**Who and why**
- Repair workshops of railways, power utilities and navies rebuild worn steel parts that can no longer be bought. They buy by tender.
- They need a six-axis industrial robot arm with a wire-laser deposition head. 1,200 a year.
- Mid-priced: price counts, but so do long service and repair on site.

**Work**
- Payload 45 kg, its centre of mass up to 200 mm ahead of the tool flange and 200 mm off its axis.
- Reach 2.05 m, from the axis of the foot to the wrist centre.
- A full turn, 180° each way, about the foot.
- Speed of each axis moved by itself: 150°/s for the first three, 200°/s for the next two, 300°/s for the last.
- Repeatability 0.1 mm.
- Beads in any direction without turning the head.
- Jobs of up to 20 hours without a stop.

**Fits to**
- Other tools: flange to ISO 9409-1-100-6-M8.
- The buyer's laser unit: six fibres of 200 W, 1.2 mm wire, argon, and cooling water at 3 bar, in three corrugated conduits 36 mm across.
- A separate control cabinet on a 400 V three-phase supply.
- A concrete workshop floor. The foot, with its sockets, stays within 600 × 800 mm.
- Workshop hoists of 500 kg, which lift the arm with its head.

**Surroundings**
- Metal dust, spatter and splashes. Gears and bearings are sealed.

**Safety and service**
- ISO 10218-1. One person can free any axis by hand when the drives are dead.
- Oil is changed and motors are exchanged on site.
- Worn nozzles are changed without taking the head apart.

The designer's answer:

**What 45 kg at full reach asks**

The load's centre can lie 135 + 200 = 335 mm ahead of the wrist centre and 200 mm aside, so 390 mm from axis 5. That is 45 × 9.81 × 0.39 = 172 Nm on axes 4 and 5, and 88 Nm on axis 6.

For the larger joints I estimate the lower arm at 75 kg, the elbow with its motors at 80, the forearm at 28 and the wrist at 22. Stretched out level, they and the load put about 2,900 Nm on axis 2 and 1,010 Nm on axis 3. A 20-hour job moves slowly, so these are continuous torques, and the motors' rated torque must cover them.

**A chain of links, with no balancer**

Reach comes from 175 mm of shoulder offset, a 900 mm lower arm, and a forearm 960 mm long that lies 175 mm above the elbow: 175 + 900 + √(960² + 175²) = 2,051 mm.

A 15 Nm motor on axis 2 would give 15 × 145 × 0.85 = 1,849 Nm and need a spring balancer for the rest. A 25 Nm motor gives 3,081 Nm and weighs only 4 kg more, so the balancer goes.

The lower arm stands on one side only. A fork would need a second set of bearings. The price is twist: some 175 kg hang 186 mm beside the arm's middle, which is 319 Nm, and a load swung aside adds up to 172. The hollow section, 8 mm thick round at least 20,000 mm², carries both at under 2 MPa away from its windows. At the windows, and with bending added, the stress is still to be worked out.

**Keeping motors out of the wrist**

The margin on axis 2 is about 180 Nm, or 10 kg at the wrist. Moving motors 5 and 6 there would shift 7.6 kg outward by about 860 mm and use 64 Nm of it. It would also lead power and resolver wires through turning joints next to a melt pool.

So motors 4 to 6 sit over the elbow, and two concentric shafts run through the forearm to hypoid gears in the wrist. No motor wire passes the elbow housing. The penalty is coupling: axis 4 also turns motors 5 and 6, axis 5 turns motor 6, and the controller must correct for it.

**Drives, joint by joint**

| Axis | Motor, Nm | Ratio | Rated, Nm | Needed at rest, Nm | Top speed, °/s |
|---|---|---|---|---|---|
| 1 | 15 | 125 | 1,500 | friction only | 178 |
| 2 | 25 | 145 | 3,081 | 2,900 | 178 |
| 3 | 8.5 | 161 | 1,163 | 1,010 | 175 |
| 4 | 3.2 | 71.4 | 215 | 172 | 277 |
| 5 | 3.2 | 83.5 | 216 | 207 | 237 |
| 6 | 3.2 | 57.8 | 144 | 88 | 343 |

Axis 5 needs more than the load's own torque, because the gears of axis 6 push back on it. With the load ahead and aside that makes 45 × 9.81 × (0.335 + 0.2 / 1.5) = 207 Nm. Spur gears of 20 and 60 teeth would give 202 Nm, 2% too little, so they have 19 and 61. Motor 5's pinion slides in past the wheel of axis 6, so both pairs have the same teeth.

Peak torque is 2.2 times the rated value and serves acceleration. Axes 1 to 3 use bought cycloidal reducers whose own main bearings carry the links. Reducer 1 is hollow for the cables, and a spur pair sets its motor to one side. Its bearing is ordered for 6.9 kNm in service and 14 kNm in a stop.

At 14 kNm the foot pulls on one pair of M16 studs across 372 mm: 14,000 / 0.372 = 37.6 kN, or 19 kN a stud.

**A full turn that still has an end stop**

A fixed stop 38 mm wide and a lug 22 mm wide, meeting at a radius of 176 mm, would take about 10° from each end. So the stop is a pin that tips 30° either way. The lug tips it, passes 180° with about 1 mm to spare, then squeezes it against the wall of its pocket. A sprung plunger stands it up again.

**Iron below, aluminium at the tip**

At 1,200 a year, patterns pay and large dies do not. Base, frame, lower arm, arm housing and forearm tube are sand-cast ductile iron, which gives stiffness in slim sections. Gear case, wrist fork and wrist cover are cast aluminium A356, to save mass on the arm. Most machined faces of the castings carry 3 mm of stock.

The motor plate is separate, as a cutter cannot reach its seats inside the housing. Spur gears are 16MnCr5, hobbed, case-hardened and ground; the hypoid and bevel sets are bought as lapped pairs. Brackets and motor lids are laser-cut. The rear cover and hose inlet are moulded in PC-ABS.

Play is set at assembly. An eccentric moves the lay shaft toward the wheel of axis 4, and shims place the wrist gears.

**A head that does not care which way it travels**

One beam with wire from the side makes a different bead in each direction, and the wrist would have to follow the path. Here the wire comes down the middle, and six beams slanted at 25° meet 6 mm below the nozzle. The six 200 W fibres each get a bought collimator that can be aimed.

The aluminium head body is water-cooled. The copper gas nozzle screws into it and bears on its end face. It comes out with the guard in place, and the wire nozzle is then free. A 500 N load cell with a collision mount carries the head body.

**Cables through the foot, conduits past the elbow**

Axis 1 twists the harnesses 180° over 0.32 m, about 560° a metre. Jacketed multicore cable would not bear that, so the motors have loose PTFE-covered cores in a braid, and each resolver winding has its own thin screened pair. From the frame both bundles run outside the lower arm in clamps.

The three conduits pass a free-turning roller beside the elbow, and a hoop keeps them on it.

**Assembly and service**

Reducer 1, frame floor and frame go on to the base, then reducer 2 and the lower arm. The forearm and wrist are built on the bench and join through reducer 3. Motors 1 and 2 stand in the open. The other four lie under the rear cover. Every gear case has its own oil plugs, and a hose brings the drain of reducer 1 to the base's skirt.

Six buttons, sunk in a guard on the base's lid, free the brakes singly, and only while a seventh is held. They use a standing 24 V supply, which a battery in the cabinet backs.

**Check against the brief**

- Payload: not shown yet, even in steady lifting. When the load's centre lies at both limits at once, axis 5 has 4% in hand: 3.2 × 61 / 19 × 26 × 0.81 = 216 Nm against 207. The efficiency of 0.81 is an estimate and is to be measured: below 0.78 axis 5 falls short. Axis 2 has only 6% in hand, by estimated masses and without the weight of the conduits. Both axes are faster than asked, so larger ratios can add margin. The head takes about 15 kg of the 45.
- Reach: met, 2,051 mm against 2,050.
- Full turn: drawn as ±180°, but the 1 mm to spare at the stop pin must be checked against the tolerance of its cast pocket, which may need machining. How much of the turn the conduits allow with the head fitted is to be tested, and so is a run into the stop at full speed. There the load alone brings 45 × 2.39² × 3.05² / 2 = 1,200 J, and the pin's sleeve gives 2 × 4 mm at most: about 150 kN. Lug, pin and bearing must first be worked out for this, or the buffer made thicker.
- Speeds: met for each axis alone, at 175°/s for the first three, then 250, 235 and 340°/s, against 150, 200, 200 and 300. With axes 4 and 5 both at 200°/s, axis 6 can fall to about 200°/s.
- Repeatability: to be tested. ISO 9283 measures it by coming back to a pose from the same side with the same load, which takes up the play alike each time. An estimated 0.05° of error at each motor, divided by its ratio and taken over the distance from its axis to the wire's tip, then adds up for axes 1 to 6 to 0.017 + 0.014 + 0.007 + 0.005 + 0.004 + 0.004 = 0.05 mm at full stretch. When the load changes sides, an estimated 2 arcmin of wrist play still moves the tip by 0.2 mm; what that does to a bead is to be tested.
- Beads in any direction: met by the layout; bead quality to be tested.
- 20-hour jobs: with the 15 kg head, axis 2 needs about 2,900 − 30 × 9.81 × 2.2 = 2,250 Nm of its 3,081; motor heat is to be tested.
- Tool flange: met, with six M8 on a 100 mm circle, a 63 mm recess and an 8 mm dowel hole.
- Laser unit: six 200 W collimators, a 1.6 mm bore for the wire and 36 mm conduit mouths fit; water flow at 3 bar and the argon's cover of the melt are to be tested.
- Cabinet and 400 V supply: met, through two sockets in the base. Motor 2 draws most, 18 A with peaks of 40, through 40 A contacts.
- Floor and foot: the size is met, about 540 × 693 mm of 600 × 800. The studs go 125 mm into the concrete in pairs 110 mm apart. The weakest floor allowed is cracked C20/25 concrete, where one stud alone tears out its cone at 7.7 × √20 × 125^1.5 = 48 kN. With a safety factor of 1.5, a pair only 36 mm apart would hold 48 × (375 + 36) / 375 / 1.5 = 35 kN, less than the 37.6 kN of a stop; 110 mm apart it holds 41 kN. The anchor that is bought needs an approval for this spacing and for the thickness of the slab, and its hold against 19 kN a stud is to be tested in the buyer's floor.
- Hoist: met, 440 kg of 500 by estimate.
- Sealing: missed at the cable way of axis 1. It is open at its top, so dust and water can reach the boards in the base. This is the weakest point in a dirty shop. A gaiter over its top must close the cable way against both. How it grips the harnesses has to be worked out: a braid lets water in between its cores, and from the rim to the clamp above it the harnesses still twist by about 65°. Gears and bearings have lip seals and O-rings; to be tested.
- ISO 10218-1: to be tested. Freeing axes by hand: every brake can be released while the standing 24 V supply is live. A power cut could otherwise leave someone pinned, so a 2 Ah battery in the cabinet backs this supply; one brake draws 1 A at most, which gives over an hour. Whether one person can then push axis 5 back through its single-start hypoid gear is to be tested. The thread climbs only 7° and locks at a friction of about 0.12; motor 5 would then need a hand crank. Axes 2 and 3 miss the brief: with no balancer, the arm falls when their brakes open, and nobody lifts 2,900 Nm by hand. A device to hold and raise it has to be designed.
- Oil, motors and nozzles on site: met by the layout. The gear case drains by a side plug with the forearm pointing up, and keeps about 10 mm of old oil.
- Long service: not shown; the lives of reducers, gears and twisted cores have to be worked out.
- Price: not costed. The special bearing in reducer 1 will count.

With the head fitted, the conduits allow the wrist far less than its ±400°. That limit is to be found by test and set in the controller.

The model below still lacks the gaiter and the device that holds and raises the arm; both hold up the release. The battery belongs in the cabinet, which is not modelled.

design.py (build123d, millimetres) builds the pieces and their assembly, and ends with product, the parts list, where each made piece names the folder of its shop programs. Its other words: bodies: what moves as one, the first standing still; joins: how the copies of a body hold; joints: a tree, each at 0 in the pose drawn; couples: gears, screws, belts and cables; followers: pushed along until they touch; springs: their two ends; cables: drawn only; order: each copy with the way it comes from, and how far; show: about six seconds of the product at work; stands: false if it is held, hung or bolted down; mounted: what a wall, door or bench holds; pushed: stays until it is moved on; yearly: how many are made in a year; spec: the ratings, loads, sizes and flows of such a product; drives: what moves each axis; tools: tool points with their payload; harnesses: wires and cables with their ends, holds and runs, cut to length. Part 1 of 6:

FILE: design.py
"""Six-axis industrial arm, 45 kg and 2.05 m, with a wire-laser deposition head.

Each link has its own frame: x forward, y to the robot's left, z up at the zero of all axes.
Outlines are lists of corners (a, b) or (a, b, radius); turned profiles are (radius, height).
"""
import math
from functools import cache
from typing import NamedTuple

from build123d import *


# ---------------------------------------------------------------- axes
SHOULDER_X, SHOULDER_Z = 175, 495
ARM_LENGTH = 900
ELBOW_RISE = 175
WRIST_X = 960
FLANGE_X = 135
POSE = (-56, -36, 29, 87, 66, -82.5)
TRAVEL = ((-180, 180), (-90, 150), (-180, 75), (-400, 400), (-125, 120), (-400, 400))
SPEED = (175, 175, 175, 250, 235, 340)
PAYLOAD = 45

# ---------------------------------------------------------------- shop practice
STOCK = 3  # on cast faces that are machined
DRAFT = 2
LEAD = 0.5  # lead-in chamfer
SLIP = 0.05  # off a spigot
PRESS = 0.03  # on a shaft
CAP_PRESS = 0.08  # on a turned cap or sleeve
TIGHT = 0.02  # on a ground journal
SNUG = 0.012  # under a bearing, and on a motor's shaft, k6
PUSH = 0.03  # on the ground bore of a pinion that is pushed on to its motor's shaft by hand, F7
RACEWAY = 0.005  # off a shaft that needle rollers run on, h5
SHRINK = 0.05  # off the bore of a wheel that goes on hot
SHIM = 0.5  # nominal; the fitter picks the thickness that sets the mesh or the preload
GROOVE = 1.6  # depth for an O-ring of 2 mm cord
DOWEL_TRAVEL = 1
SCREW_HEADS = {3: (5.5, 2.5), 4: (7, 3), 5: (8.5, 4), 6: (10, 5), 8: (13, 6), 10: (16, 8), 12: (18, 10)}
PITCH = {3: 0.5, 4: 0.7, 5: 0.8, 6: 1, 8: 1.25, 10: 1.5, 12: 1.75, 14: 2}
PLUG_THREAD, PLUG_PITCH = 12, 1.5  # DIN 908
CLEARANCE = {3: 3.4, 4: 4.5, 5: 5.5, 6: 6.6, 8: 9, 10: 11, 12: 13.5, 16: 18.5}
CLINCH_HOLE = 8.7  # for an M6 self-clinching nut


class Motor(NamedTuple):
    side: float
    corner: float
    length: float
    pilot: float
    circle: float
    screw: int
    flange: float
    shaft: float
    reach: float
    torque: float
    rpm: int
    grams: int
    key: tuple  # DIN 6885
    end_screw: int


class Reducer(NamedTuple):
    body: float
    sunk: float
    rim: float
    flange: float
    neck: float
    output: float
    height: float
    case_circle: float
    case_screw: int
    case_count: int
    out_circle: float
    out_screw: int
    out_angles: tuple
    spigot: float
    core: float
    ratio: float
    grams: int


class Gear(NamedTuple):
    module: float
    teeth: int
    width: float
    shift: float = 0
    play: float = 0.02  # of the module, off each tooth


class Hypoid(NamedTuple):
    starts: int
    teeth: int
    module: float
    ring: float
    side: int


class Ring(NamedTuple):
    bore: float
    outer: float
    width: float


class Spring(NamedTuple):
    wire: float
    outer: float
    active_coils: float
    free_length: float
    fitted_length: float


# ---------------------------------------------------------------- motors and gearing
MOTOR_1 = Motor(136, 26, 252, 110, 160, 10, 14, 24, 50, 15, 3700, 14000, (8, 7, 32), 8)
MOTOR_2 = Motor(150, 28, 252, 130, 180, 10, 14, 28, 58, 25, 4300, 18000, (8, 7, 40), 8)
MOTOR_3 = Motor(112, 23, 172, 95, 130, 8, 12, 19, 40, 8.5, 4700, 7500, (6, 6, 25), 6)
MOTOR_W = Motor(80, 17, 168, 60, 90, 5, 10, 14, 25, 3.2, 3300, 3800, (5, 5, 14), 4)  # axes 4 to 6
MOTOR_LID, PINION_GAP, PLUG_LENGTH = 5, 6, 30
END_WASHER, END_SCREW_LENGTHS = Ring(4.3, 20, 3), (90, 80, 60, 50, 40, 25)  # a screw into the shaft's end clamps each keyed pinion to the shoulder
SOCKET_THREADS, SOCKET_LENGTH = (23, 12), 8
MOTOR_BOX = 82  # length of the connection box round brake and resolver
REDUCER_1 = Reducer(205, 55, 248, 18, 204, 190, 39, 228, 10, 16, 160, 12, tuple(range(0, 360, 30)), 120, 102, 31.25, 20000)  # ordered with a main bearing for 6.9 kNm in service, 14 in a stop
REDUCER_2 = Reducer(225, 60, 306, 20, 246, 218, 40, 280, 10, 16, 188, 12, (-18, 0, 18, *range(80, 281, 20)), 130, 46, 145, 28000)
REDUCER_3 = Reducer(166, 48, 208, 20, 172, 160, 40, 190, 8, 16, 138, 10, (*range(-100, 101, 25), 168, 192), 90, 34, 161, 13000)
PINION_1, WHEEL_1 = Gear(2, 30, 22), Gear(2, 120, 20)
PINION_2, PINION_3 = Gear(1.5, 18, 24), Gear(1.25, 17, 18)
PINION_4, LAY_WHEEL = Gear(1, 12, 14, 0.4), Gear(1, 100, 12, -0.4)
LAY_PINION, WHEEL_4 = Gear(1.5, 14, 27, 0.4, 0.005), Gear(1.5, 120, 22, -0.4, 0.005)
PINION_W, SHAFT_WHEEL = Gear(1.5, 19, 14), Gear(1.5, 61, 12)  # the same for axes 5 and 6, as motor 5's pinion slides in past the wheel of axis 6
WRIST_GEAR = Gear(1.5, 38, 14)
BEVEL_DRIVER, BEVEL_FOLLOWER, DRIVER_D = Gear(4, 14, 17, 0.2, 0.002), Gear(4, 21, 17, -0.2, 0.002), 61
HYPOID_5, HYPOID_6 = Hypoid(1, 26, 2.5, 134, 1), Hypoid(3, 36, 2.35, 126, -1)
HYPOID_ROOT, HYPOID_TIP, HYPOID_FACE, HYPOID_HEAD = 8.4, 12, 14, 18  # radii of the pinion, width of the ring's teeth, length of the pinion's
HYPOID_FLANKS, HYPOID_PLAY, HYPOID_CLEAR = (35, 15), 0.01, 0.4  # pressure angles; play on each flank and under the tips

# ---------------------------------------------------------------- base
BASE_TOP = 125
BELL = [(0, -STOCK), (229, -STOCK), (225, 98, 10), (194, 114, 20), (136, 122), (132, BASE_TOP + STOCK), (0, BASE_TOP + STOCK)]
BELL_ROOM = [(0, -STOCK), (158, -STOCK), (158, 27), (181, 27, 4), (184, 11, 4), (218, 11, 8), (215, 92, 8), (190, 103, 20), (134, 108, 5), (130, 94, 4), (99, 94), (99, 128), (0, 128)]
BELL_RIB = [(126, 118), (126, 98), (178, 6), (224, 6), (224, 118)]  # they lead the overturning moment from the reducer to the feet
RIB_ANGLES, RIB_THICK = (0, 24, 72, 120, 144, 216, 240, 288, 336), 14
FOOT_ANGLES = (0, 120, 240)
FOOT = [(170, -92), (270, -80, 12), (270, 80, 12), (170, 92)]
FOOT_HEIGHT, FOOT_RIB = 42, [(14, 20), (28, 20), (26, 130), (16, 130)]  # the ribs stand between the studs
FOOT_SLOPE = [(150, 20), (260, 20), (259, 56, 6), (205, 121, 14), (150, 124)]
ANCHOR_X, ANCHOR_Y, ANCHOR_HEIGHT = 248, 55, 150
LUG_CIRCLE, LUG_HOLE_CIRCLE, LUG_COUNT, KEY_HOLE = 292, 356, 15, 17
LIFTING_SPOTS, LIFTING_Z = [(-20, 190), (-20, -190)], 106
DATUM_AT, DATUM_Z = (172, 116), 105
SUMP_Y, DRAIN_Y, DRAIN_Z, DRAIN_WALL = -68, -226, 48, 26  # a hose leads from the floor of reducer 1 to a plug in the skirt
DRAIN_BORE, DRAIN_FITTING = 7, 24
BOX = [(-120, -172), (-120, 172), (-391, 142, 16), (-391, -142, 16)]
BOX_TOP, BOX_REAR, BOX_WALL, BOX_FLOOR = 196, -392, 8, 11
SWING_ROOM = 244  # radius that the seat of motor 1 sweeps
LID = [(-256, -118, 22), (-256, 118, 22), (-374, 112, 22), (-374, -112, 22)]
LID_HEIGHT, LID_WALL = 24, 4
LID_SPOTS = [(x, y) for x in (-272, -358) for y in (-102, 102)]
PANEL_Z, PANEL_W, PANEL_H, SHEET = 98, 244, 152, 3
PANEL_SPOTS = [(y, z) for y in (-112, 0, 112) for z in (-68, 68)]
EARTH_AT, EARTH_Z = (-300, 62), 20
BELLY_D, BELLY_CIRCLE, BELLY_SUNK = 356, 338, 9
TRUNK_SPOTS, TRUNK_Z, TRUNK_THICK = [(-322, 0), (-286, 0)], 29, 5  # under the lid

# ---------------------------------------------------------------- frame
DRUM_BOTTOM, DECK_Z, FRAME_WALL = 170, 280, 15
DRUM = [(0, DRUM_BOTTOM - STOCK), (168, DRUM_BOTTOM - STOCK, 4), (168, 238, 10), (132, 254, 40), (48, 272, 6), (45, DECK_Z + STOCK, 2), (0, DECK_Z + STOCK)]
FLOOR_Z, FLOOR_THICK, FLOOR_D, FLOOR_LOBE = BASE_TOP + REDUCER_1.height, 19.5, 316, 92
MOTOR_1_X, MOTOR_1_Z = -PINION_1.module * (PINION_1.teeth + WHEEL_1.teeth) / 2, 318
MOTOR_2_Y = 60
RING_FACE, REDUCER_SEAT = -100, -82  # the same at shoulder and elbow
SHOULDER_RING = [(0, RING_FACE - STOCK), (172, RING_FACE - STOCK), (174, -60), (172, -44, 8), (156, -32, 12), (152, 14, 5), (138, 14, 4), (134, -4, 5), (116, -4, 5), (110, 24, 8), (0, 24)]
COLUMN = [(205, [(-58, -138, 20), (112, -118, 45), (156, -44, 20), (-58, -52, 16)]),
          (300, [(-50, -110, 20), (176, -99, 24), (190, -44, 20), (-50, -54, 16)]),
          (422, [(-44, -97, 12), (200, -95, 16), (200, -50, 16), (-44, -54, 12)])]  # its top stops the arm's backward swing
BUTTRESS = [(205, [(62, -70, 16), (152, -64, 30), (152, 62, 30), (62, 96, 16)]),
            (290, [(72, -72, 16), (250, -74, 30), (244, 26, 46), (72, 36, 16)]),
            (420, [(96, -72, 16), (326, -74, 12), (300, -8, 24), (96, -8, 16)])]
FORWARD_STOP = [(100, 215), (224, 259, 4), (198, 304), (150, 345), (100, 345)]
LIFTING_EYE = [(-36, 400), (120, 400), (150, 662), (26, 652, 22), (-8, 540, 60)]
EYE_Y, EYE_THICK, EYE_AT = -60, 28, (44, 626)
DECK_CLAMPS, DECK_CLAMP_Z = [(-18, 134, 172), (-100, -112, -30)], 260  # x, y, heading
STOP_X, STOP_PIVOT_Z, STOP_TOP, STOP_PIVOT_D, STOP_BUFFER = 178, 80, 160, 12, Ring(30, 38, 64)
STOP_SWING = 30  # the pin tips this far each way, so that axis 1 has its full turn; then the dog squeezes it against the wall of its pocket
STOP_FOOT, PLUNGER_BORE, PLUNGER_FLOOR, PLUNGER_TRAVEL = 10, 20, 24, 10  # a sprung plunger under its flat foot stands the pin upright again
STOP_SPRING = Spring(1.6, 14.1, 8.5, 53.5, 38)  # 62 N upright and 93 N tipped: 1 Nm against the 0.1 Nm of the pin's weight
DOG_BAR, DOG_TIP, DOG_X = 25, 22, -174.5
WHEEL_1_Z = 199
RING_PLUGS = [(18, 102), (-103, -10)]  # about axis 2
DRAIN_2_DROP = 96  # reducer 2 is drained by a plug under its motor

# ---------------------------------------------------------------- lower arm
ARM_INNER, ARM_PARTING, ARM_OUTER, ARM_WALL = -118, -185, -255, 8
HUB_FACE, HUB_SEAT = REDUCER_SEAT - REDUCER_2.height, -164
ARM_ROWS = [(38, 114), (200, 117), (500, 105), (862, 88)]  # height, half width
SHOULDER_HUB, ELBOW_HUB = (128, 78), (101, 55)  # radii of rim and dome
ARM_WINDOWS, ARM_WINDOW = (446, 650), (68, 92, 26)
FRONT_WINDOW_Z, FRONT_WINDOW = 330, (44, 72, 14)
SCREW_WINDOWS = [(98, (112, 60, 29)), (ARM_LENGTH - 68, (58, 30, 14))]
ARM_BOSSES = [(x, z) for x in (-52, 52) for z in (215, 525)]
ARM_CLAMPS = [(-8, 175), (0, 440), (-14, 775)]
DAMPER_Z, DAMPER_X, DAMPER_FACE, DAMPER = 204, 36, -114, (62, 50, 34)
ZERO_LUG_Y = DAMPER_FACE + DAMPER[2] + 14  # on the frame's ring; the dampers pass 6 beside it

# ---------------------------------------------------------------- arm housing
PLATE_REAR, PLATE_FRONT = 172, 192
MOTOR_3_Y = -12
HOUSING_WALL, COVER_WALL, HOUSING_EDGE = 8, 3.5, 13
UPPER_FACETS = [  # a point of each facet, and the way that it faces
    ((0, 140, 0), (0, 1, 0)), ((0, -108, 0), (0, -1, 0)), ((220, 0, 0), (1, 0, 0)), ((0, 0, 74), (0, 0.04, -1)),
    ((172, 108, 314), (0.045, 0.067, 1)), ((172, 140, 288), (0.02, 0.63, 0.78)), ((172, -108, 292), (0.03, -0.69, 0.72)),
    ((-128, 0, 190), (-1, 0.14, 0.2)), ((-128, 0, 190), (-1, 0.14, -0.02)),
    ((-78, 140, 190), (-0.7, 0.7, 0.2)), ((-78, 140, 190), (-0.7, 0.7, -0.03)), ((-106, 0, 304), (-0.7, 0.08, 0.72))]
LOWER_FACETS = [
    ((0, 180, 0), (0, 1, 0)), ((0, RING_FACE - STOCK, 0), (0, -1, 0)), ((220, 0, 0), (1, 0, 0)), ((0, 0, 170), (0, 0, 1)),
    ((122, 180, 0), (0.7, 0.72, 0)), ((112, 180, 106), (-0.23, 0.6, 0.76)), ((-68, 180, 20), (-1, 0.2, -0.06)),
    ((-48, 180, 58), (-0.72, 0.3, 0.6)), ((-58, 180, -45), (-0.85, 0.18, -0.52)), ((-36, 180, -70), (-0.45, 0.17, -0.9)),
    ((0, 140, -96), (-0.1, 0.13, -1)), ((0, 180, -68), (-0.05, 0.72, -0.7))]
COVER_SEAM, COVER_ANGLE = (154, 140), 39  # the cover parts on an upright plane across the corner
COVER_SCREWS = [(14, 268, 180), (14, 156, 180), (8, 56, 180), (8, -84, 180), (170, 313, 90), (270, 321, 90), (346, 276, 15),
                (362, 140, 0), (342, 50, -8), (285, -85, -74), (215, -100, -90)]  # along the seam, height, way out of the pocket
COVER_SEAT, COVER_WASHER = 5, Ring(6.4, 12, 1.6)
PRY_SLOT = (-3, 10)  # in the housing; it also clears the mark of the cover's gate
ELBOW_RING = [(44, MOTOR_3_Y + STOCK), (44, -34), (80, -34), (80, -90), (112, -90), (106, -60, 4), (93, -57, 4), (91, -24, 6), (81, -20, 3), (80, MOTOR_3_Y + STOCK)]
ELBOW_COLLAR = [(100, -112), (144, -112), (100, -68)]  # joins the ring to the wall all round
ELBOW_WEBS = [(66, [(82, -99), (168, -99), (168, 122), (150, 122), (132, 24, 40), (56, -28), (56, -50)]),  # upper face and outline; they tie the ring to the front wall
              (-34, [(90, -99), (168, -99), (168, 126), (154, 126), (76, -28), (76, -50)])]
ELBOW_SILL, SILL_HEIGHT = [(152, -62), (168, -62), (168, 144), (152, 144)], 18  # along the upper web's root; it feeds the motor plate's lower bosses in the mould
ELBOW_HEEL = [(-135, 24), (-135, -135), (-20, -135), (-20, -95), (-80, -60), (-98, 24)]  # solid where the ring lies close to the wall
OIL_WAY_Y, OIL_WAY_BOSS, FILLER_3_Z, DRAIN_3_Z = -30, 22, 20, -118  # with the forearm level, reducer 3 is filled up to a plug in the front wall and drained from below
ELBOW_DAMPERS = [(130, 186, 0), (130, 93, 75)]  # x, z, turn; each meets the lower arm under 2 degrees beyond the travel
GROMMET_SPOTS, ELBOW_CLAMP_AT = [(52, 22), (88, 22)], (258, -36, 66)
CASE_OUTLINE = [(-108, 95, 13), (-70, 52, 13), (75, 52, 13), (140, 118, 13), (140, 288, 13), (108, 314, 13), (-72, 326, 13), (-108, 292, 13)]
CASE_SHOULDER = [(-104, 130, 90), (-44, 70, 90), (46, 70, 80), (136, 156, 60), (136, 280, 30), (104, 306, 30), (-30, 300, 70), (-104, 226, 80)]
CASE_FRONT, NOSE_X = 292, 397
NOSE = [(0, 262), (90, 262), (85, 307, 60), (72, 350, 80), (68, NOSE_X + STOCK), (0, NOSE_X + STOCK)]
CASE_PLUGS = [(207, 270), (207, 206)]
CASE_SIDE_Y, CASE_SIDE_SPOTS = -103, [(228, 240), (228, 124)]

# ---------------------------------------------------------------- forearm and wrist
TUBE_REAR, TUBE_END = 229, 725
WRIST_FLANGE = (200, 160, 48)
FORK_R, FORK_SLOT, FORK_LEFT, FORK_RIGHT = 82, 54, 78, -94
WRIST_COLLAR, SCOOP_X, SCOOP_Z = 752, 774, 56
WRIST_COVER_TOP, SLOT_END = 107, 876
DRUM_D = 115
TOOL_FLANGE_D, TOOL_CIRCLE, TOOL_RECESS, TOOL_THICK = 125, 100, 63, 15  # ISO 9409-1-100-6-M8

# ---------------------------------------------------------------- head, from the tool flange
ADAPTER_THICK, HEAD_PLATE_THICK, HEAD_WIDTH = 15, 15, 150
HEAD_BOTTOM, HEAD_WAIST, HEAD_SHOULDER, HEAD_PEAK = -97, 125, 440, 540
HEAD_FRONT, HEAD_NOSE, HEAD_SHEET, HEAD_BEND = 258, 46, 1.5, 12
APRON_FRONT = 92
NOZZLE_X, NOZZLE_Z = 190, -232
GUARD_D, GUARD_TOP = 186, -100
ADAPTER = [(-65, HEAD_BOTTOM, 8), (65, HEAD_BOTTOM, 8), (65, 112, 8), (-65, 112, 8)]
ADAPTER_SPOTS = [(y, z) for y in (-50, 50) for z in (-80, 92)]
COVER_SCREW_X, HEAD_COVER_ZS, APRON_ZS = 25, (140, 282, 425), (-20, 112)
CELL_Z, CELL_END, FEEDER_Z = -26, 138, 250
BODY_D, BODY_TOP, BEAM_ANGLE, FOCUS_Z, OPTIC_SEAT, OPTIC_D = 50, 12, 25, NOZZLE_Z - 6, 160, 16
INLET = [(30, 368, 6), (30, 424, 6), (92, 440, 10), (90, 522, 26), (38, 528, 6), (36, 582, 8), (140, 602, 200), (244, 574, 24), (244, 470, 20), (150, 368, 20)]
INLET_WIDTH, INLET_WALL, INLET_SCREWS = 76, 3.5, [(186, 571), (106, 578), (139, 510), (164, 440)]
GRIP_RIBS, GRIP_D = (23, 33), 33  # behind each mouth they close into the grooves of its corrugated conduit
INLET_FOOT_Z, INLET_FOOT_X, TIE_ARM_Y, TIE_Z = 396, 33.8, 27, 440
ROLLER_WAIST, ROLLER_FACE, ROLLER_WALL, AXLE_D = 140, -304, 3, 25
ROLLER_AT, BALL_Y, BALL_D = (63, 209), -450, 246
CRANK_FOOT_X, CRANK_FOOT_Y, CRANK_WEB_X, CRANK_THICK, CRANK_BEND, CRANK_SPOTS = 120, -112, 180, 8, 12, [(146, 236), (146, 264)]
HOSE_D, COLLIMATOR_TAIL = 36, 50

# ---------------------------------------------------------------- bearings and seals
# The lands under the seals' lips are plunge-ground, free of lead, to Ra 0.4.
TUBE_REAR_BEARING, TUBE_FRONT_BEARING, TUBE_SEAL = Ring(70, 110, 20), Ring(85, 120, 18), Ring(100, 120, 12)
SEAL_RING = Ring(94, TUBE_SEAL.bore, 15)  # hardened, and shrunk on the iron tube with sealant
TUBE_NUT, FLANGE_NUT, BEVEL_NUT, PINION_NUT = Ring(65, 85, 12), Ring(24, 38, 7), Ring(20, 32, 6), Ring(17, 28, 5)
LAY_BEARING, SHAFT_BEARING, SHAFT_SEAL, SHAFT_NEEDLES = Ring(15, 32, 9), Ring(35, 47, 7), Ring(32, 47, 7), Ring(15, 21, 16)
LAY_NEEDLES, BRIDGE_NEEDLES = Ring(17, 23, 12), Ring(10, 14, 10)
LAY_JOURNAL, LAY_FLOAT = 14, 0.5  # the hardened journal slides into its needle cup, and ends this far short of the eccentric's floor
PINION_BEARING, PINION_NEEDLES, RETAINER = Ring(20, 52, 22.2), Ring(25, 32, 20), Ring(44, 62, 6)
TILT_BEARING, TRUNNION_BEARING, DRUM_SEAL = Ring(30, 55, 17), Ring(50, 72, 15), Ring(DRUM_D, 130, 8)
BEVEL_BEARING, BEVEL_NEEDLES, BEVEL_THRUST = Ring(25, 47, 15), Ring(30, 37, 16), Ring(30, 47, 3)
WRIST_BEARING, TAIL_BEARING, FLANGE_SEAL = Ring(30, 47, 12), Ring(25, 42, 12), Ring(36, 47, 7)
SLEEVE, SLEEVE_SEAL, SLEEVE_LAND = Ring(57, 65, 204), Ring(65, 85, 8), 16
SHIMS = {"Tube": Ring(70, 90, SHIM), "Tilt": Ring(30, 42, SHIM), "Wrist": Ring(37, 47, SHIM),  # preload of axis 4, of axis 5 and of the bevel shaft
         "Pinion": Ring(20, 28, SHIM), "Trunnion": Ring(50, 62, SHIM),  # mounting distance of the hypoid pinions, and play of the turn ring gear
         "Driver": Ring(30, 42, SHIM), "Follower": Ring(25, 35, 2)}  # mounting distance and play of the bevel pair
SMALL_KEY, LAY_KEY, SHAFT_KEY, TUBE_KEY = (5, 5, 12), (6, 6, 22), (6, 4, 12), (20, 12, 22)  # DIN 6885; the tube's key has square ends
OUTER_D, OUTER_SEAT, INNER_SEAT = 38, 30, 13  # tube of the outer shaft, and the gear seats of both
SPLINE = Gear(1, 28, 22, -0.1, 0)  # involute, on the bevel shaft and the tool flange
ECCENTRIC_D, ECCENTRIC_LENGTH, ECCENTRIC_THROW, ECCENTRIC_THREAD = 56, 18, 0.2, 10

# ---------------------------------------------------------------- stations along axis 4
WHEEL_6_X, WHEEL_5_X, WHEEL_4_X, CASE_FLOOR = 195, 211, 242, 268
FRONT_BEARING_X = NOSE_X - 32
GEAR_5_X, GEAR_6_X, WRIST_FLOOR, NEEDLES_X = 731, 747, 768, 872
SHAFT_BEARING_X = TUBE_END - 19
LAY_ANGLE, MOTOR_4_ANGLE, MOTOR_5_ANGLE, MOTOR_6_ANGLE, HYPOID_ANGLE = 42, 175, 200, -20, -27
PLATE_SPOTS = [(-96, 104), (-62, 64), (0, 63), (70, 64), (128, 124), (129, 212), (104, 303), (-12, 311), (-68, 314), (-97, 284), (-97, 214)]
CASE_SPOTS = [(-80, 252), (-42, 296), (44, 298), (116, 172), (106, 128), (58, 86), (-62, 88)]
CASE_DOWELS = [(-70, 276), (88, 104)]
BRIDGE_X, BRIDGE_SPOTS, BRIDGE_DOWELS, BRIDGE_DOWEL = 227, [(-7, 283), (8, 283)], [(-20, 281), (21, 281)], (5, 16)
BRIDGE = [(-27, 291, 7), (-27, 270, 7), (12, 235, 12), (31, 235, 12), (29, 291, 7)]
FORK_SPOTS = [(y, z) for z in (-69, 69) for y in (-18, 0, 18)]
FORK_DOWELS = [(-72, 46), (72, 46)]
RETAINER_CIRCLE, RETAINER_ANGLE = 72, 72
RETAINER_NIP = 0.2  # the outer rings, up to 0.12 under width, stand this far out of their bores, so that the retainers clamp them

# ---------------------------------------------------------------- stations from the wrist's centre
DRUM_HALF, DISC_Y, DISC_D, RING_Y, RING_THICK, RING_PILOT = 38, 36, 98, 60, 10, 60  # to the left
DRIVER_BACK, TRUNNION_Y, FORK_WEB, RING_6_WIDTH, CAP_SEAT, CAP_TOP = 45, 50, 57, 11, 83, 105  # to the right
FLANGE_SHOULDER, FOLLOWER_HUB, FOLLOWER_BACK = 45, 11, 34  # along axis 6; the follower lies behind the centre

# ---------------------------------------------------------------- electrics
CLAMP, TRUNK_CLAMP = ((14, 15), 26, 52, 24), ((13, 18), 30, 60, 30)  # bores for power and signal, pitch, length, height
CLAMP_WIDTH, CLAMP_PLATE, BASE_CLAMP_X, GROMMET_BORES = 24, 3, -215, (14, 16)
BRACKET_Y, BRACKET_Z, BRACKET_FOOT_Y, BRACKET_ANGLES = 78, 400, 17, (198, 208)
MEASURE_BOARD, BRAKE_BOARD, BOARD_THICK, BOARD_HOLE, STANDOFF = (100, 104), (76, 150), 1.6, 3.2, 8
MEASURE_AT, BATTERY_AT, SIGNAL_SOCKET_AT, POWER_SOCKET_AT = (-54, 0), (24, 26), (24, -34), (78, 0)
EARTH_WASHER = Ring(6.4, 11, 0.7)  # its teeth cut through the paint
BATTERY = (30, 52, 15)
LID_CENTRE, BUTTON_PITCH, BUTTON_GUARD = -315, 20, 6


# ================================================================ frames and work planes
BASE = Rot(0, 0, 180)
FRAME = BASE * Rot(0, 0, POSE[0])
ARM = FRAME * Pos(SHOULDER_X, 0, SHOULDER_Z) * Rot(0, POSE[1], 0)
HOUSING = ARM * Pos(0, 0, ARM_LENGTH) * Rot(0, POSE[2], 0)
FOREARM = HOUSING * Pos(0, 0, ELBOW_RISE) * Rot(POSE[3], 0, 0)
TILT = FOREARM * Pos(WRIST_X, 0, 0) * Rot(0, POSE[4], 0)
TOOL = TILT * Pos(FLANGE_X, 0, 0) * Rot(POSE[5], 0, 0)


def top(z, x=0, y=0):
    return Plane((x, y, z), (1, 0, 0), (0, 0, 1))


def under(z, x=0, y=0):
    return Plane((x, y, z), (1, 0, 0), (0, 0, -1))


def front(x, y=0, z=0):
    return Plane((x, y, z), (0, 1, 0), (1, 0, 0))


def rear(x, y=0, z=0):
    return Plane((x, y, z), (0, 1, 0), (-1, 0, 0))


def right(y, x=0, z=0):
    return Plane((x, y, z), (1, 0, 0), (0, -1, 0))


def left(y, x=0, z=0):
    return Plane((x, y, z), (1, 0, 0), (0, 1, 0))


def flip(spots):
    """Spots of a top, front or right plane, as seen from the plane that faces it."""
    return [(a, -b, *rest) for a, b, *rest in spots]


def polar(radius, angle, about=(0, 0)):
    return about[0] + radius * math.cos(math.radians(angle)), about[1] + radius * math.sin(math.radians(angle))


def circle_of(d, count, first=0):
    return [polar(d / 2, first + 360 * k / count) for k in range(count)]


def grid_of(a, b, about=(0, 0)):
    return [(about[0] + i * a / 2, about[1] + k * b / 2) for i, k in ((-1, -1), (1, -1), (1, 1), (-1, 1))]


# ================================================================ outlines
def oblong(a, b, radius=0, about=(0, 0)):
    return [(*spot, radius) for spot in grid_of(a, b, about)]


def octagon(side, corner, radius=3):
    a, b = side / 2, side / 2 - corner
    return [(x, y, radius) for x, y in ((a, -b), (a, b), (b, a), (-b, a), (-a, b), (-a, -b), (-b, -a), (b, -a))]


def inset(corners, by):
    """The outline with every side moved inward."""
    points = [Vector(c[0], c[1]) for c in corners]
    hand = math.copysign(1, sum(a.cross(b).Z for a, b in zip(points, points[1:] + points[:1])))
    moved = []
    for k, corner in enumerate(corners):
        a, b = (points[k] - points[k - 1]).normalized(), (points[(k + 1) % len(points)] - points[k]).normalized()
        p = points[k] + Vector(-a.Y - b.Y, a.X + b.X) * (hand * by / (1 + a.dot(b)))
        radius = max(corner[2] - by * hand * math.copysign(1, a.cross(b).Z), 1) if corner[2:] and corner[2] else 0
        moved.append((p.X, p.Y, radius))
    return moved


def outline(corners):
    """A face bounded by straight lines, with a tangent arc at each corner that has a radius."""
    points, ends, edges = [Vector(c[0], c[1]) for c in corners], [], []
    for k, (p, corner) in enumerate(zip(points, corners)):
        radius = corner[2] if corner[2:] else 0
        a, b = (points[k - 1] - p).normalized(), (points[(k + 1) % len(points)] - p).normalized()
        half = math.radians(a.get_angle(b)) / 2
        run = radius / math.tan(half)
        ends.append((p + a * run, p + (a + b).normalized() * (radius / math.sin(half) - radius), p + b * run) if radius else (p,))
    for before, here in zip(ends[-1:] + ends, ends):
        if (here[0] - before[-1]).length > 1e-6:
            edges.append(Edge.make_line(before[-1], here[0]))
        if here[1:]:
            edges.append(Edge.make_three_point_arc(*here))
    return Face(Wire(edges))


def broken(profile, by=LEAD):
    """A turned profile with a lead-in chamfer on each square outside corner."""
    points = [Vector(c[0], c[1]) for c in profile]
    hand = sum(a.cross(b).Z for a, b in zip(points, points[1:] + points[:1]))
    result = []
    for k, (p, corner) in enumerate(zip(points, profile)):
        a, b = p - points[k - 1], points[(k + 1) % len(points)] - p
        if p.X and not corner[2:] and abs(a.dot(b)) < 1e-6 and a.cross(b).Z * hand > 0 and min(a.length, b.length) > 2.5 * by:
            result += [(q.X, q.Y) for q in (p - a.normalized() * by, p + b.normalized() * by)]
        else:
            result.append(corner)
    return result


def stairs(steps, start):
    """One side of a turned profile from its steps, each (diameter, height at which it ends)."""
    return [(d / 2, z) for (d, end), begin in zip(steps, [start, *(s[1] for s in steps)]) for z in (begin, end)]


def stepped(outside, inside=(), start=0):
    """The profile of a shaft or sleeve."""
    return broken(stairs(outside, start) + stairs(inside or [(0, outside[-1][1])], start)[::-1])


# ================================================================ features, for use inside BuildPart
def pad(on, corners, height, draft=0, mode=Mode.ADD):
    """An outline raised from a plane, narrowing by its draft."""
    if draft:
        narrow = inset(corners, abs(height) * math.tan(math.radians(draft)))
        return loft([on * outline(corners), on.offset(height) * outline(narrow)], ruled=True, mode=mode)
    return extrude(on * outline(corners), height, dir=on.z_dir, mode=mode)


def turn(profile, on=Plane.XY, mode=Mode.ADD):
    """A profile revolved about a plane's normal."""
    return revolve(Plane(on.origin, on.x_dir, -on.y_dir) * outline(profile), Axis(on.origin, on.z_dir), mode=mode)


def boss(on, d, depth, spots=((0, 0),), draft=5, mode=Mode.ADD):
    """Round cast bosses whose tops lie on a plane."""
    root = d / 2 + depth * math.tan(math.radians(draft))
    for spot in spots:
        turn([(0, 0), (d / 2, 0, 2), (root, -depth), (0, -depth)], Plane(on.location * Pos(*spot)), mode)


def rounded_pad(on, corners, height, edge, draft=DRAFT):
    """A drafted block with its top edge rounded."""
    with BuildPart() as block:
        pad(on, corners, height, draft)
        fillet(block.faces().sort_by(Axis(on.origin, on.z_dir))[-1].edges(), edge)
    return block.part


def blend(part, radius):
    """Fillets the seam that the last feature made with the body."""
    fillet(part.edges(Select.NEW), radius)


class Cut(NamedTuple):
    """A machined feature. Its plane lies on the finished face and looks at the spindle."""
    kind: str
    name: str
    on: Plane
    size: object
    depth: float
    spots: tuple = ((0, 0),)
    fine: float = 0

    @property
    def pitch(self):
        return self.fine or PITCH[self.size]


def cutter(cut):
    """The room that one feature takes out, at the origin."""
    if isinstance(cut.size, list):
        return Solid.extrude(outline(cut.size), (0, 0, cut.depth if cut.kind == "face" else -cut.depth))
    r, deep = cut.size / 2, -cut.depth
    if cut.kind == "face":
        profile = [(r, 0), (r, cut.depth)]
    elif cut.kind == "tap":
        profile = [(r, 0), (r, deep), (r - cut.pitch / 2, deep), (r - cut.pitch / 2, deep - 2 * cut.pitch)]
    elif cut.kind == "bore":
        profile = [(r + LEAD, 0), (r, -LEAD), (r, deep)]
    else:
        profile = [(r, 0), (r, deep)]
    return Solid.revolve(Plane.XZ * outline([(0, 0), *profile, (0, profile[-1][1])]), 360, Axis.Z)


def machine(cuts):
    """Cuts faces, pockets, bores and drilled, reamed or tapped holes, each at the spots of its pattern."""
    tools = [cut.on.location * Pos(*spot) * tool for cut in cuts for tool in [cutter(cut)] for spot in cut.spots]
    if tools:
        add(tools, mode=Mode.SUBTRACT)


# ================================================================ castings, as they leave the sand
LUG_FIRST = 180 / LUG_COUNT
LUG_SPOTS = circle_of(LUG_CIRCLE, LUG_COUNT, LUG_FIRST)
OIL_PORT_1, REAR_CLAMP_SEAT = left(80, MOTOR_1_X - 10, 296), rear(MOTOR_1_X - MOTOR_1.side / 2 - 5, 0, 282)
COLUMN_BOSS = left(-28, 6, 470)


@cache
def base_skin():
    with BuildPart() as foot:
        add(rounded_pad(top(-STOCK), FOOT, FOOT_HEIGHT + STOCK, 3))
        for rib in (FOOT_RIB, [(-y, z) for y, z in FOOT_RIB]):
            add(pad(front(140), rib, 140, mode=Mode.PRIVATE) & pad(right(70), FOOT_SLOPE, 140, mode=Mode.PRIVATE))
    with BuildPart() as box:
        pad(top(-STOCK), BOX, BOX_TOP, 1.5)
        chamfer(box.faces().sort_by(Axis.Z)[-1].edges(), 9)
        turn([(0, 112), (SWING_ROOM - 8, 112, 20), (SWING_ROOM + 4, 220), (0, 220)], mode=Mode.SUBTRACT)
        pad(top(BOX_TOP - 12), inset(LID, -3), 12 + STOCK, DRAFT)
    with BuildPart() as skin:
        turn(BELL)
        add(box.part)
        with Locations([Rot(0, 0, angle) for angle in FOOT_ANGLES]):
            add(foot.part)
        with PolarLocations(162, LUG_COUNT, LUG_FIRST):
            add(rounded_pad(top(108), oblong(62, 28, 12), 19, 2, 6))
        add(rounded_pad(top(96, STOP_X + 3), oblong(60, 122, 12), 31.5, 2, 4))
        mouth = 2 * ((BASE_TOP + 4 - STOP_PIVOT_Z) * math.tan(math.radians(STOP_SWING)) + STOP_BUFFER.outer / 2 / math.cos(math.radians(STOP_SWING)))
        waist = mouth - 2 * 42 * math.tan(math.radians(STOP_SWING))
        loft([top(z, STOP_X) * outline(oblong(STOP_BUFFER.outer + ease, width, 4)) for z, ease, width in (
            (STOP_PIVOT_Z - 26, 1, waist - 3), (BASE_TOP - 38, 3, waist), (BASE_TOP + 4, 5, mouth))], ruled=True, mode=Mode.SUBTRACT)  # pocket of the stop pin
        for spot in LIFTING_SPOTS:
            pad(top(LIFTING_Z, *spot), oblong(32, 38, 8), 20, -5, Mode.SUBTRACT)
        pad(rear(BOX_REAR + 12, 0, PANEL_Z), oblong(PANEL_W + 4, PANEL_H + 4, 10), 12)
    return skin.part


@cache
def frame_skin():
    shoulder = left(0, SHOULDER_X, SHOULDER_Z)
    with BuildPart() as skin:
        turn(DRUM)
        loft([top(z) * outline(corners) for z, corners in COLUMN])
        loft([top(z) * outline(corners) for z, corners in BUTTRESS])
        pad(right(-62), FORWARD_STOP, 36, DRAFT)
        turn(SHOULDER_RING, shoulder)
        pad(shoulder, octagon(MOTOR_2.side + 12, 16, 12), MOTOR_2_Y + STOCK, DRAFT)
        blend(skin, 6)
        for face in (right(EYE_Y), left(EYE_Y)):
            add(rounded_pad(face, LIFTING_EYE if face.z_dir.Y < 0 else flip(LIFTING_EYE), EYE_THICK / 2, 6, 5))
        turn([(0, DRUM_BOTTOM - STOCK), (56, DRUM_BOTTOM - STOCK, 4), (58, 262), (0, 262)], top(0, MOTOR_1_X))
        blend(skin, 6)
        add(rounded_pad(under(MOTOR_1_Z + STOCK, MOTOR_1_X), octagon(MOTOR_1.side + 8, 14, 16), 76, 12))
        turn([(0, 240), (66, 240), (48, 290, 44), (0, 290)], top(0, -72, 62))  # swelling over the spur stage
        boss(shoulder.offset(26), 26, 34, flip(RING_PLUGS))
        boss(shoulder.offset(17), 18, 56, flip([polar(150, 135)]))
        boss(COLUMN_BOSS, 26, 30)
        boss(OIL_PORT_1.offset(2), 26, 20)
        blend(skin, 4)
        boss(shoulder.offset(BRACKET_FOOT_Y + 2), 16, 26, flip([polar(145, angle) for angle in BRACKET_ANGLES]))
        for x, y, heading in DECK_CLAMPS:
            pad(Plane(Pos(x, y, 232) * Rot(0, 0, heading)), oblong(36, 60, 12), DECK_CLAMP_Z - 232, 6)
        pad(REAR_CLAMP_SEAT.offset(-20), oblong(58, 32, 8), 20, 4)
        pad(left(169, 4, 212), oblong(38, 42, 8), -13, 5, Mode.SUBTRACT)  # calibration pocket
        pad(Plane(shoulder.location * Rot(0, 0, -72) * Pos(154, 0, -8)), oblong(24, 24, 4), 26, -4, Mode.SUBTRACT)  # calibration notch in the rim
        add(rounded_pad(top(SHOULDER_Z + 166, SHOULDER_X, ZERO_LUG_Y), oblong(18, 16, 4), 22, 2, 4))  # lug with the zero mark of axis 2
    return skin.part


def arm_section(z, half, wall=0):
    side = [(half - 36, ARM_INNER, 16), (half - 2, ARM_INNER - 20, 16), (half, ARM_PARTING), (half - 2, ARM_OUTER + 22, 16), (half - 28, ARM_OUTER, 16)]
    return top(z) * outline(inset(side + [(-x, *rest) for x, *rest in side[::-1]], wall))


def hub_disc(rim, dome):
    """A hub's profile, outward from the robot's middle plane, with the recess for its ring of screws."""
    face, seat, parting = -HUB_FACE - STOCK, -HUB_SEAT + 2, -ARM_PARTING
    return [(0, face), (rim - 2, face), (rim, parting), (rim - 1, parting + 12, 5), (rim - 13, parting + 12, 4), (rim - 16, seat, 3), (dome - 8, seat), (0, seat)]


ARM_HUBS = ((right(0), *SHOULDER_HUB), (right(0, 0, ARM_LENGTH), *ELBOW_HUB))


@cache
def arm_skin():
    with BuildPart() as skin:
        loft([arm_section(z, half) for z, half in ARM_ROWS])
        for on, rim, dome in ARM_HUBS:
            turn(hub_disc(rim, dome), on)
            turn([(0, 150), (dome + 2, 150), (dome - 2, -ARM_OUTER - 8, 22), (0, -ARM_OUTER - 2)], on)
        for spot in ARM_BOSSES:
            boss(right(ARM_OUTER - 5, *spot), 20, 8, draft=20)
            blend(skin, 4)
        for x, z in ARM_CLAMPS:
            pad(right(ARM_OUTER + 2, x, z), oblong(58, 36, 8), 8, 15)
            blend(skin, 4)
        pad(left(DAMPER_FACE - 10, 0, DAMPER_Z), oblong(146, 60, 12), 12, 10)
        blend(skin, 3)
    return skin.part


def faceted(facets, wall):
    """A block trimmed by its facets, with every edge rounded; with a wall, the room inside it."""
    with BuildPart() as block:
        Box(900, 900, 900)
        for point, way in facets:
            split(bisect_by=Plane(point, z_dir=way).offset(-HOUSING_EDGE), keep=Keep.BOTTOM)
        offset(amount=HOUSING_EDGE - wall, kind=Kind.ARC)
    return block.part


@cache
def elbow_skin(wall=0):
    """Arm housing and rear cover as one body."""
    with BuildPart() as skin:
        add(faceted(UPPER_FACETS, wall))
        add(faceted(LOWER_FACETS, wall))
    return skin.part


SEAM = Plane((*COVER_SEAM, 0), (*polar(-1, COVER_ANGLE), 0), (*polar(1, COVER_ANGLE + 90), 0))


@cache
def gear_case_skin():
    with BuildPart() as skin:
        loft([front(PLATE_FRONT - STOCK) * outline(CASE_OUTLINE), front(PLATE_FRONT + 26) * outline(inset(CASE_OUTLINE, 1)),
              front(CASE_FRONT) * outline(CASE_SHOULDER)], ruled=True)
        fillet(skin.faces().sort_by(Axis.X)[-1].edges(), 12)
        turn(NOSE, front(0, 0, ELBOW_RISE))
        blend(skin, 8)
        add(rounded_pad(front(CASE_FRONT - 20, 0, ELBOW_RISE + 76), oblong(84, 56, 12), 84, 8, 4))  # pad for equipment
        blend(skin, 6)
        add(rounded_pad(front(CASE_FRONT - 20, 0, ELBOW_RISE - 68), oblong(34, 36, 10), 118, 4, 3))  # rib with the zero mark
        blend(skin, 4)
        add(rounded_pad(front(PLATE_FRONT + 30, ELBOW_CLAMP_AT[1], ELBOW_CLAMP_AT[2] + 14), oblong(34, 36, 6), 66, 3, 1.5))
    return skin.part


def crowned(a, b, radius):
    """A rounded oblong whose long sides rise to the parting line."""
    fall = a / 2 * math.tan(math.radians(1.5))
    return [(-a / 2, fall - b / 2, radius), (0, -b / 2), (a / 2, fall - b / 2, radius), (a / 2, b / 2 - fall, radius), (0, b / 2), (-a / 2, b / 2 - fall, radius)]


@cache
def tube_skin():
    with BuildPart() as skin:
        loft([front(670) * outline(crowned(108, 100, 46)), front(698) * outline(crowned(*WRIST_FLANGE)), front(TUBE_END + STOCK) * outline(crowned(*WRIST_FLANGE))], ruled=True)
        fillet(skin.edges().filter_by_position(Axis.X, 697, 699), 10)
        turn([(0, NOSE_X), (60, NOSE_X), (60, NOSE_X + 14, 4), (55, NOSE_X + 22, 10), (49, 660, 40), (78, 692), (0, 692)], front(0))
    return skin.part


def fork_side(start, half):
    """The fork seen along axis 5."""
    nose = [(start, -half), (860, -half, 120), (915, -FORK_R, 120), (WRIST_X + FORK_R, -FORK_R, FORK_R - 1)]
    return nose + flip(nose)[::-1]


@cache
def fork_skin():
    with BuildPart() as skin:
        add(rounded_pad(right(0), fork_side(WRIST_COLLAR - 8, 68), -FORK_RIGHT, 20, 1.2))
        pad(left(0), flip(fork_side(WRIST_COLLAR - 8, 68)), FORK_LEFT + STOCK, 1.2)
        loft([front(TUBE_END - STOCK) * outline(crowned(*WRIST_FLANGE)), front(WRIST_COLLAR + 8) * outline(crowned(*WRIST_FLANGE)),
              front(812) * outline(crowned(156, 126, 30))], ruled=True)
    return skin.part


# ================================================================ seats shared by the joints
def motor_spots(motor):
    return circle_of(motor.circle, 4, 45)


def case_spots(reducer):
    return circle_of(reducer.case_circle, reducer.case_count, 180 / reducer.case_count)


def out_spots(reducer):
    return [polar(reducer.out_circle / 2, 90 - angle) for angle in reducer.out_angles]


def tip(gear):
    return gear.module * (gear.teeth + 2 + 2 * gear.shift)


def apart(a, b):
    return a.module * (a.teeth + b.teeth) / 2


def motor_seat(name, on, motor, depth):
    return [Cut("bore", f"{name} pilot", on, motor.pilot, depth), Cut("tap", f"{name} screws", on, motor.screw, 2 * motor.screw + 1, motor_spots(motor))]


def reducer_seat(on, reducer, depth):
    return [Cut("bore", "reducer pilot", on, reducer.body, depth), Cut("tap", "reducer screws", on, reducer.case_screw, 2 * reducer.case_screw + 1, case_spots(reducer))]


def spanner_flats(across, z, length):
    return [Cut("face", "spanner flat", on, oblong(30, length), 4) for on in (front(across / 2, 0, z), rear(-across / 2, 0, z))]


def plug_hole(on, depth, spots=((0, 0),)):
    return Cut("tap", "oil plug", on, PLUG_THREAD, depth, spots, PLUG_PITCH)


def drill_points(cuts, name, angle=140):
    """The drill's cone under each hole of this name, where it breaks into another room."""
    for cut in cuts:
        if cut.name == name:
            turn([(0, 1), (cut.size / 2, 0), (0, -cut.size / 2 / math.tan(math.radians(angle / 2)))], cut.on.offset(-cut.depth), Mode.SUBTRACT)


def dowel_slot(on, datum, spot, d, depth):
    """The seat of a dowel that only clocks a piece: as wide as the dowel, and running toward the dowel or register that places the piece."""
    here, there = (on.from_local_coords(Vector(*at)) for at in (spot, datum))
    return Cut("pocket", "dowel slot", Plane(here, there - here, on.z_dir), oblong(d + DOWEL_TRAVEL, d, d / 2), depth)

def dowel_seats(on, spots, d, depth):
    """A hole and a slot for the two dowels that stand in the mating piece."""
    return [Cut("ream", "dowel", on, d, depth, spots[:1]), dowel_slot(on, *spots, d, depth)]


def oil_port(on, depth, spots=((0, 0),)):
    return [Cut("face", "plug seat", on, 28, 6, spots), Cut("drill", "oil way", on, 8, depth, spots), plug_hole(on, 13, spots)]


# ================================================================ base
REDUCER_1_SEAT, PANEL, BELLY = top(BASE_TOP), rear(BOX_REAR, 0, PANEL_Z), under(BELLY_SUNK)
ANCHOR_SPOTS = [polar(side * ANCHOR_Y, angle + 90, polar(ANCHOR_X, angle)) for angle in FOOT_ANGLES for side in (-1, 1)]
BELLY_SPOTS = circle_of(BELLY_CIRCLE, 6, 30)
DRAIN_1, DRAIN_UNION_SEAT = right(DRAIN_Y - 1, 0, DRAIN_Z), left(DRAIN_Y + DRAIN_WALL, 0, DRAIN_Z)
BASE_CUTS = [
    Cut("face", "underside", under(0), oblong(700, 580, 0, (-60, 0)), 6),
    Cut("pocket", "recess for the bottom plate", under(0), BELLY_D + 2, BELLY_SUNK),
    Cut("tap", "bottom plate screws", BELLY, 5, 11, BELLY_SPOTS),
    Cut("face", "reducer face", REDUCER_1_SEAT, 440, 6),
    *reducer_seat(REDUCER_1_SEAT, REDUCER_1, 33),
    Cut("drill", "ways for the frame screws", REDUCER_1_SEAT, KEY_HOLE, 24, LUG_SPOTS),
    Cut("tap", "holes for further stops", REDUCER_1_SEAT, 10, 12, circle_of(LUG_HOLE_CIRCLE, LUG_COUNT, LUG_FIRST)[1:-1]),
    Cut("pocket", "guide of the stop plunger", top(PLUNGER_FLOOR + 32, STOP_X), PLUNGER_BORE, 32),
    Cut("face", "datum spot", top(DATUM_Z, *DATUM_AT), 10, 8),
    Cut("drill", "anchor holes", top(FOOT_HEIGHT), CLEARANCE[16], FOOT_HEIGHT + 1, ANCHOR_SPOTS),
    Cut("tap", "lifting eyes", top(LIFTING_Z), 12, 20, LIFTING_SPOTS),
    Cut("face", "lid face", top(BOX_TOP), inset(LID, -6), 6),
    Cut("tap", "lid screws", top(BOX_TOP), 6, 12, LID_SPOTS),
    Cut("tap", "earth screw", top(EARTH_Z, *EARTH_AT), 6, 11),
    Cut("tap", "trunk bracket screws", top(TRUNK_Z), 6, 13, TRUNK_SPOTS),
    plug_hole(DRAIN_1.offset(1), DRAIN_WALL + 2),
    Cut("ream", "stop pin pivot", front(227, 0, STOP_PIVOT_Z), STOP_PIVOT_D, 88),
    Cut("tap", "connector plate screws", PANEL, 6, 11, PANEL_SPOTS)]


@cache
def base_room():
    with BuildPart() as box:
        pad(top(BOX_FLOOR + 1), inset([(max(x, BOX_REAR + 10), *rest) for x, *rest in BOX], BOX_WALL), BOX_TOP - BOX_FLOOR - 19, 1.5)
        turn([(0, 102), (SWING_ROOM, 102, 28), (SWING_ROOM + 13, 220), (0, 220)], mode=Mode.SUBTRACT)
        Cylinder(200, 400, mode=Mode.SUBTRACT)
    with BuildPart() as rib:
        pad(right(RIB_THICK / 2), BELL_RIB, RIB_THICK)
    with BuildPart() as room:
        turn(BELL_ROOM)
        add(box.part)
        with Locations([Rot(0, 0, angle) for angle in RIB_ANGLES]):
            add(rib.part, mode=Mode.SUBTRACT)
        pad(top(BOX_TOP - 30, LID_CENTRE), oblong(96, 172, 12), 40)
        pad(PANEL.offset(-30), oblong(PANEL_W - 32, PANEL_H - 30, 8), 40)
        pad(front(STOP_X - 26), [(-32, 46, 8), (32, 46, 8), (34, 82), (58, 122), (-58, 122), (-34, 82)], 72, mode=Mode.SUBTRACT)
        pad(front(STOP_X - 42), oblong(36, 76, 8, (0, 84)), 30, mode=Mode.SUBTRACT)
        boss(under(PLUNGER_FLOOR - 6, STOP_X), PLUNGER_BORE + 14, 32, mode=Mode.SUBTRACT)
        boss(DRAIN_UNION_SEAT, 26, 22, mode=Mode.SUBTRACT)
        boss(under(LIFTING_Z - 8), 58, 20, LIFTING_SPOTS, mode=Mode.SUBTRACT)
        boss(under(LIFTING_Z - 29), 26, 30, LIFTING_SPOTS, mode=Mode.SUBTRACT)
        boss(top(TRUNK_Z), 20, 20, TRUNK_SPOTS, mode=Mode.SUBTRACT)
        boss(top(EARTH_Z, *EARTH_AT), 20, 12, mode=Mode.SUBTRACT)
    return room.part


def make_base():
    with BuildPart() as base:
        add(base_skin())
        add(base_room(), mode=Mode.SUBTRACT)
        machine(BASE_CUTS)
    return base.part


def bottom_blank():
    with BuildSketch() as blank:
        Circle(BELLY_D / 2)
        with Locations(BELLY_SPOTS):
            Circle(CLEARANCE[5] / 2, mode=Mode.SUBTRACT)
    return blank.sketch


def make_bottom_plate():
    with BuildPart() as plate:
        extrude(bottom_blank(), SHEET)
    return plate.part


def trunk_blank():
    start, end = TRUNK_SPOTS[0][0] - 12, BASE_CLAMP_X + CLAMP_WIDTH / 2 + 2
    with BuildSketch() as blank:
        add(outline([(start, -16, 6), (end, -34, 6), (end, 34, 6), (start, 16, 6)]))
        with Locations(TRUNK_SPOTS):
            Circle(CLEARANCE[6] / 2, mode=Mode.SUBTRACT)
        with Locations((BASE_CLAMP_X, 0)):
            Circle(CLINCH_HOLE / 2, mode=Mode.SUBTRACT)
    return blank.sketch


def make_trunk_bracket():
    """It goes in by the connector opening with the harnesses clamped on it, and is screwed down through the lid's."""
    with BuildPart() as bracket:
        extrude(trunk_blank(), TRUNK_THICK)
    return bracket.part


MEASURE_SPOTS = grid_of(MEASURE_BOARD[0] - 10, MEASURE_BOARD[1] - 10) + [(0, 0)]
BRAKE_SPOTS = [(x, y) for x in (-20, 20) for y in (-69, 0, 69)]
BUTTON_SPOTS = [(0, k * BUTTON_PITCH) for k in range(-3, 4)]  # one for each brake, and the last to enable them
POWER_SPOTS, SIGNAL_SPOTS = grid_of(32, 103, POWER_SOCKET_AT), grid_of(25, 25, SIGNAL_SOCKET_AT)  # size 16B and M23 flanges
STRAP_SPOTS = [(BATTERY_AT[0], BATTERY_AT[1] + side * (BATTERY[1] / 2 + 5)) for side in (-1, 1)]
STANDOFF_SPOTS = [(MEASURE_AT[0] + a, MEASURE_AT[1] + b) for a, b in MEASURE_SPOTS]
PANEL_CUTS = [Cut("tap", "signal socket and battery screws", top(SHEET), 3, SHEET + 1, SIGNAL_SPOTS + STRAP_SPOTS)]


def connector_blank():
    with BuildSketch() as blank:
        RectangleRounded(PANEL_W, PANEL_H, 8)
        with Locations(PANEL_SPOTS):
            Circle(CLEARANCE[6] / 2, mode=Mode.SUBTRACT)
        with Locations(POWER_SPOTS):
            Circle(CLEARANCE[4] / 2, mode=Mode.SUBTRACT)
        with Locations(STANDOFF_SPOTS):
            Circle(2.1, mode=Mode.SUBTRACT)
        with Locations(SIGNAL_SOCKET_AT):
            Circle(11.5, mode=Mode.SUBTRACT)
        with Locations(POWER_SOCKET_AT):
            RectangleRounded(36, 86, 2, mode=Mode.SUBTRACT)
    return blank.sketch


def make_connector_plate():
    with BuildPart() as plate:
        extrude(connector_blank(), SHEET)
        machine(PANEL_CUTS)
    return plate.part


LID_OUTLINE = [(x - LID_CENTRE, *rest) for x, *rest in LID]
LID_SCREW_SPOTS = [(x - LID_CENTRE, y) for x, y in LID_SPOTS]
LID_CUTS = [
    Cut("face", "joint face", under(0), inset(LID_OUTLINE, -3), 5),
    Cut("face", "board seats", under(LID_HEIGHT - 14), 14, 4, BRAKE_SPOTS),
    Cut("tap", "board screws", under(LID_HEIGHT - 14), 3, 8, BRAKE_SPOTS),
    Cut("face", "screw seats", top(LID_HEIGHT - 8), 11, 9, LID_SCREW_SPOTS),
    Cut("drill", "screw holes", top(LID_HEIGHT - 8), CLEARANCE[6], LID_HEIGHT - 7, LID_SCREW_SPOTS),
    Cut("face", "wells of the buttons", top(LID_HEIGHT), 16, BUTTON_GUARD + 1, BUTTON_SPOTS),
    Cut("drill", "button holes", top(LID_HEIGHT), 10.2, LID_WALL + 1, BUTTON_SPOTS)]


def lid_skin():
    with BuildPart() as skin:
        add(rounded_pad(top(-2), LID_OUTLINE, LID_HEIGHT + 2, 7, 4))
        add(rounded_pad(top(LID_HEIGHT - 1), oblong(28, 148, 12), BUTTON_GUARD + 1, 2, 10))  # the buttons lie sunk in this guard
    return skin.part
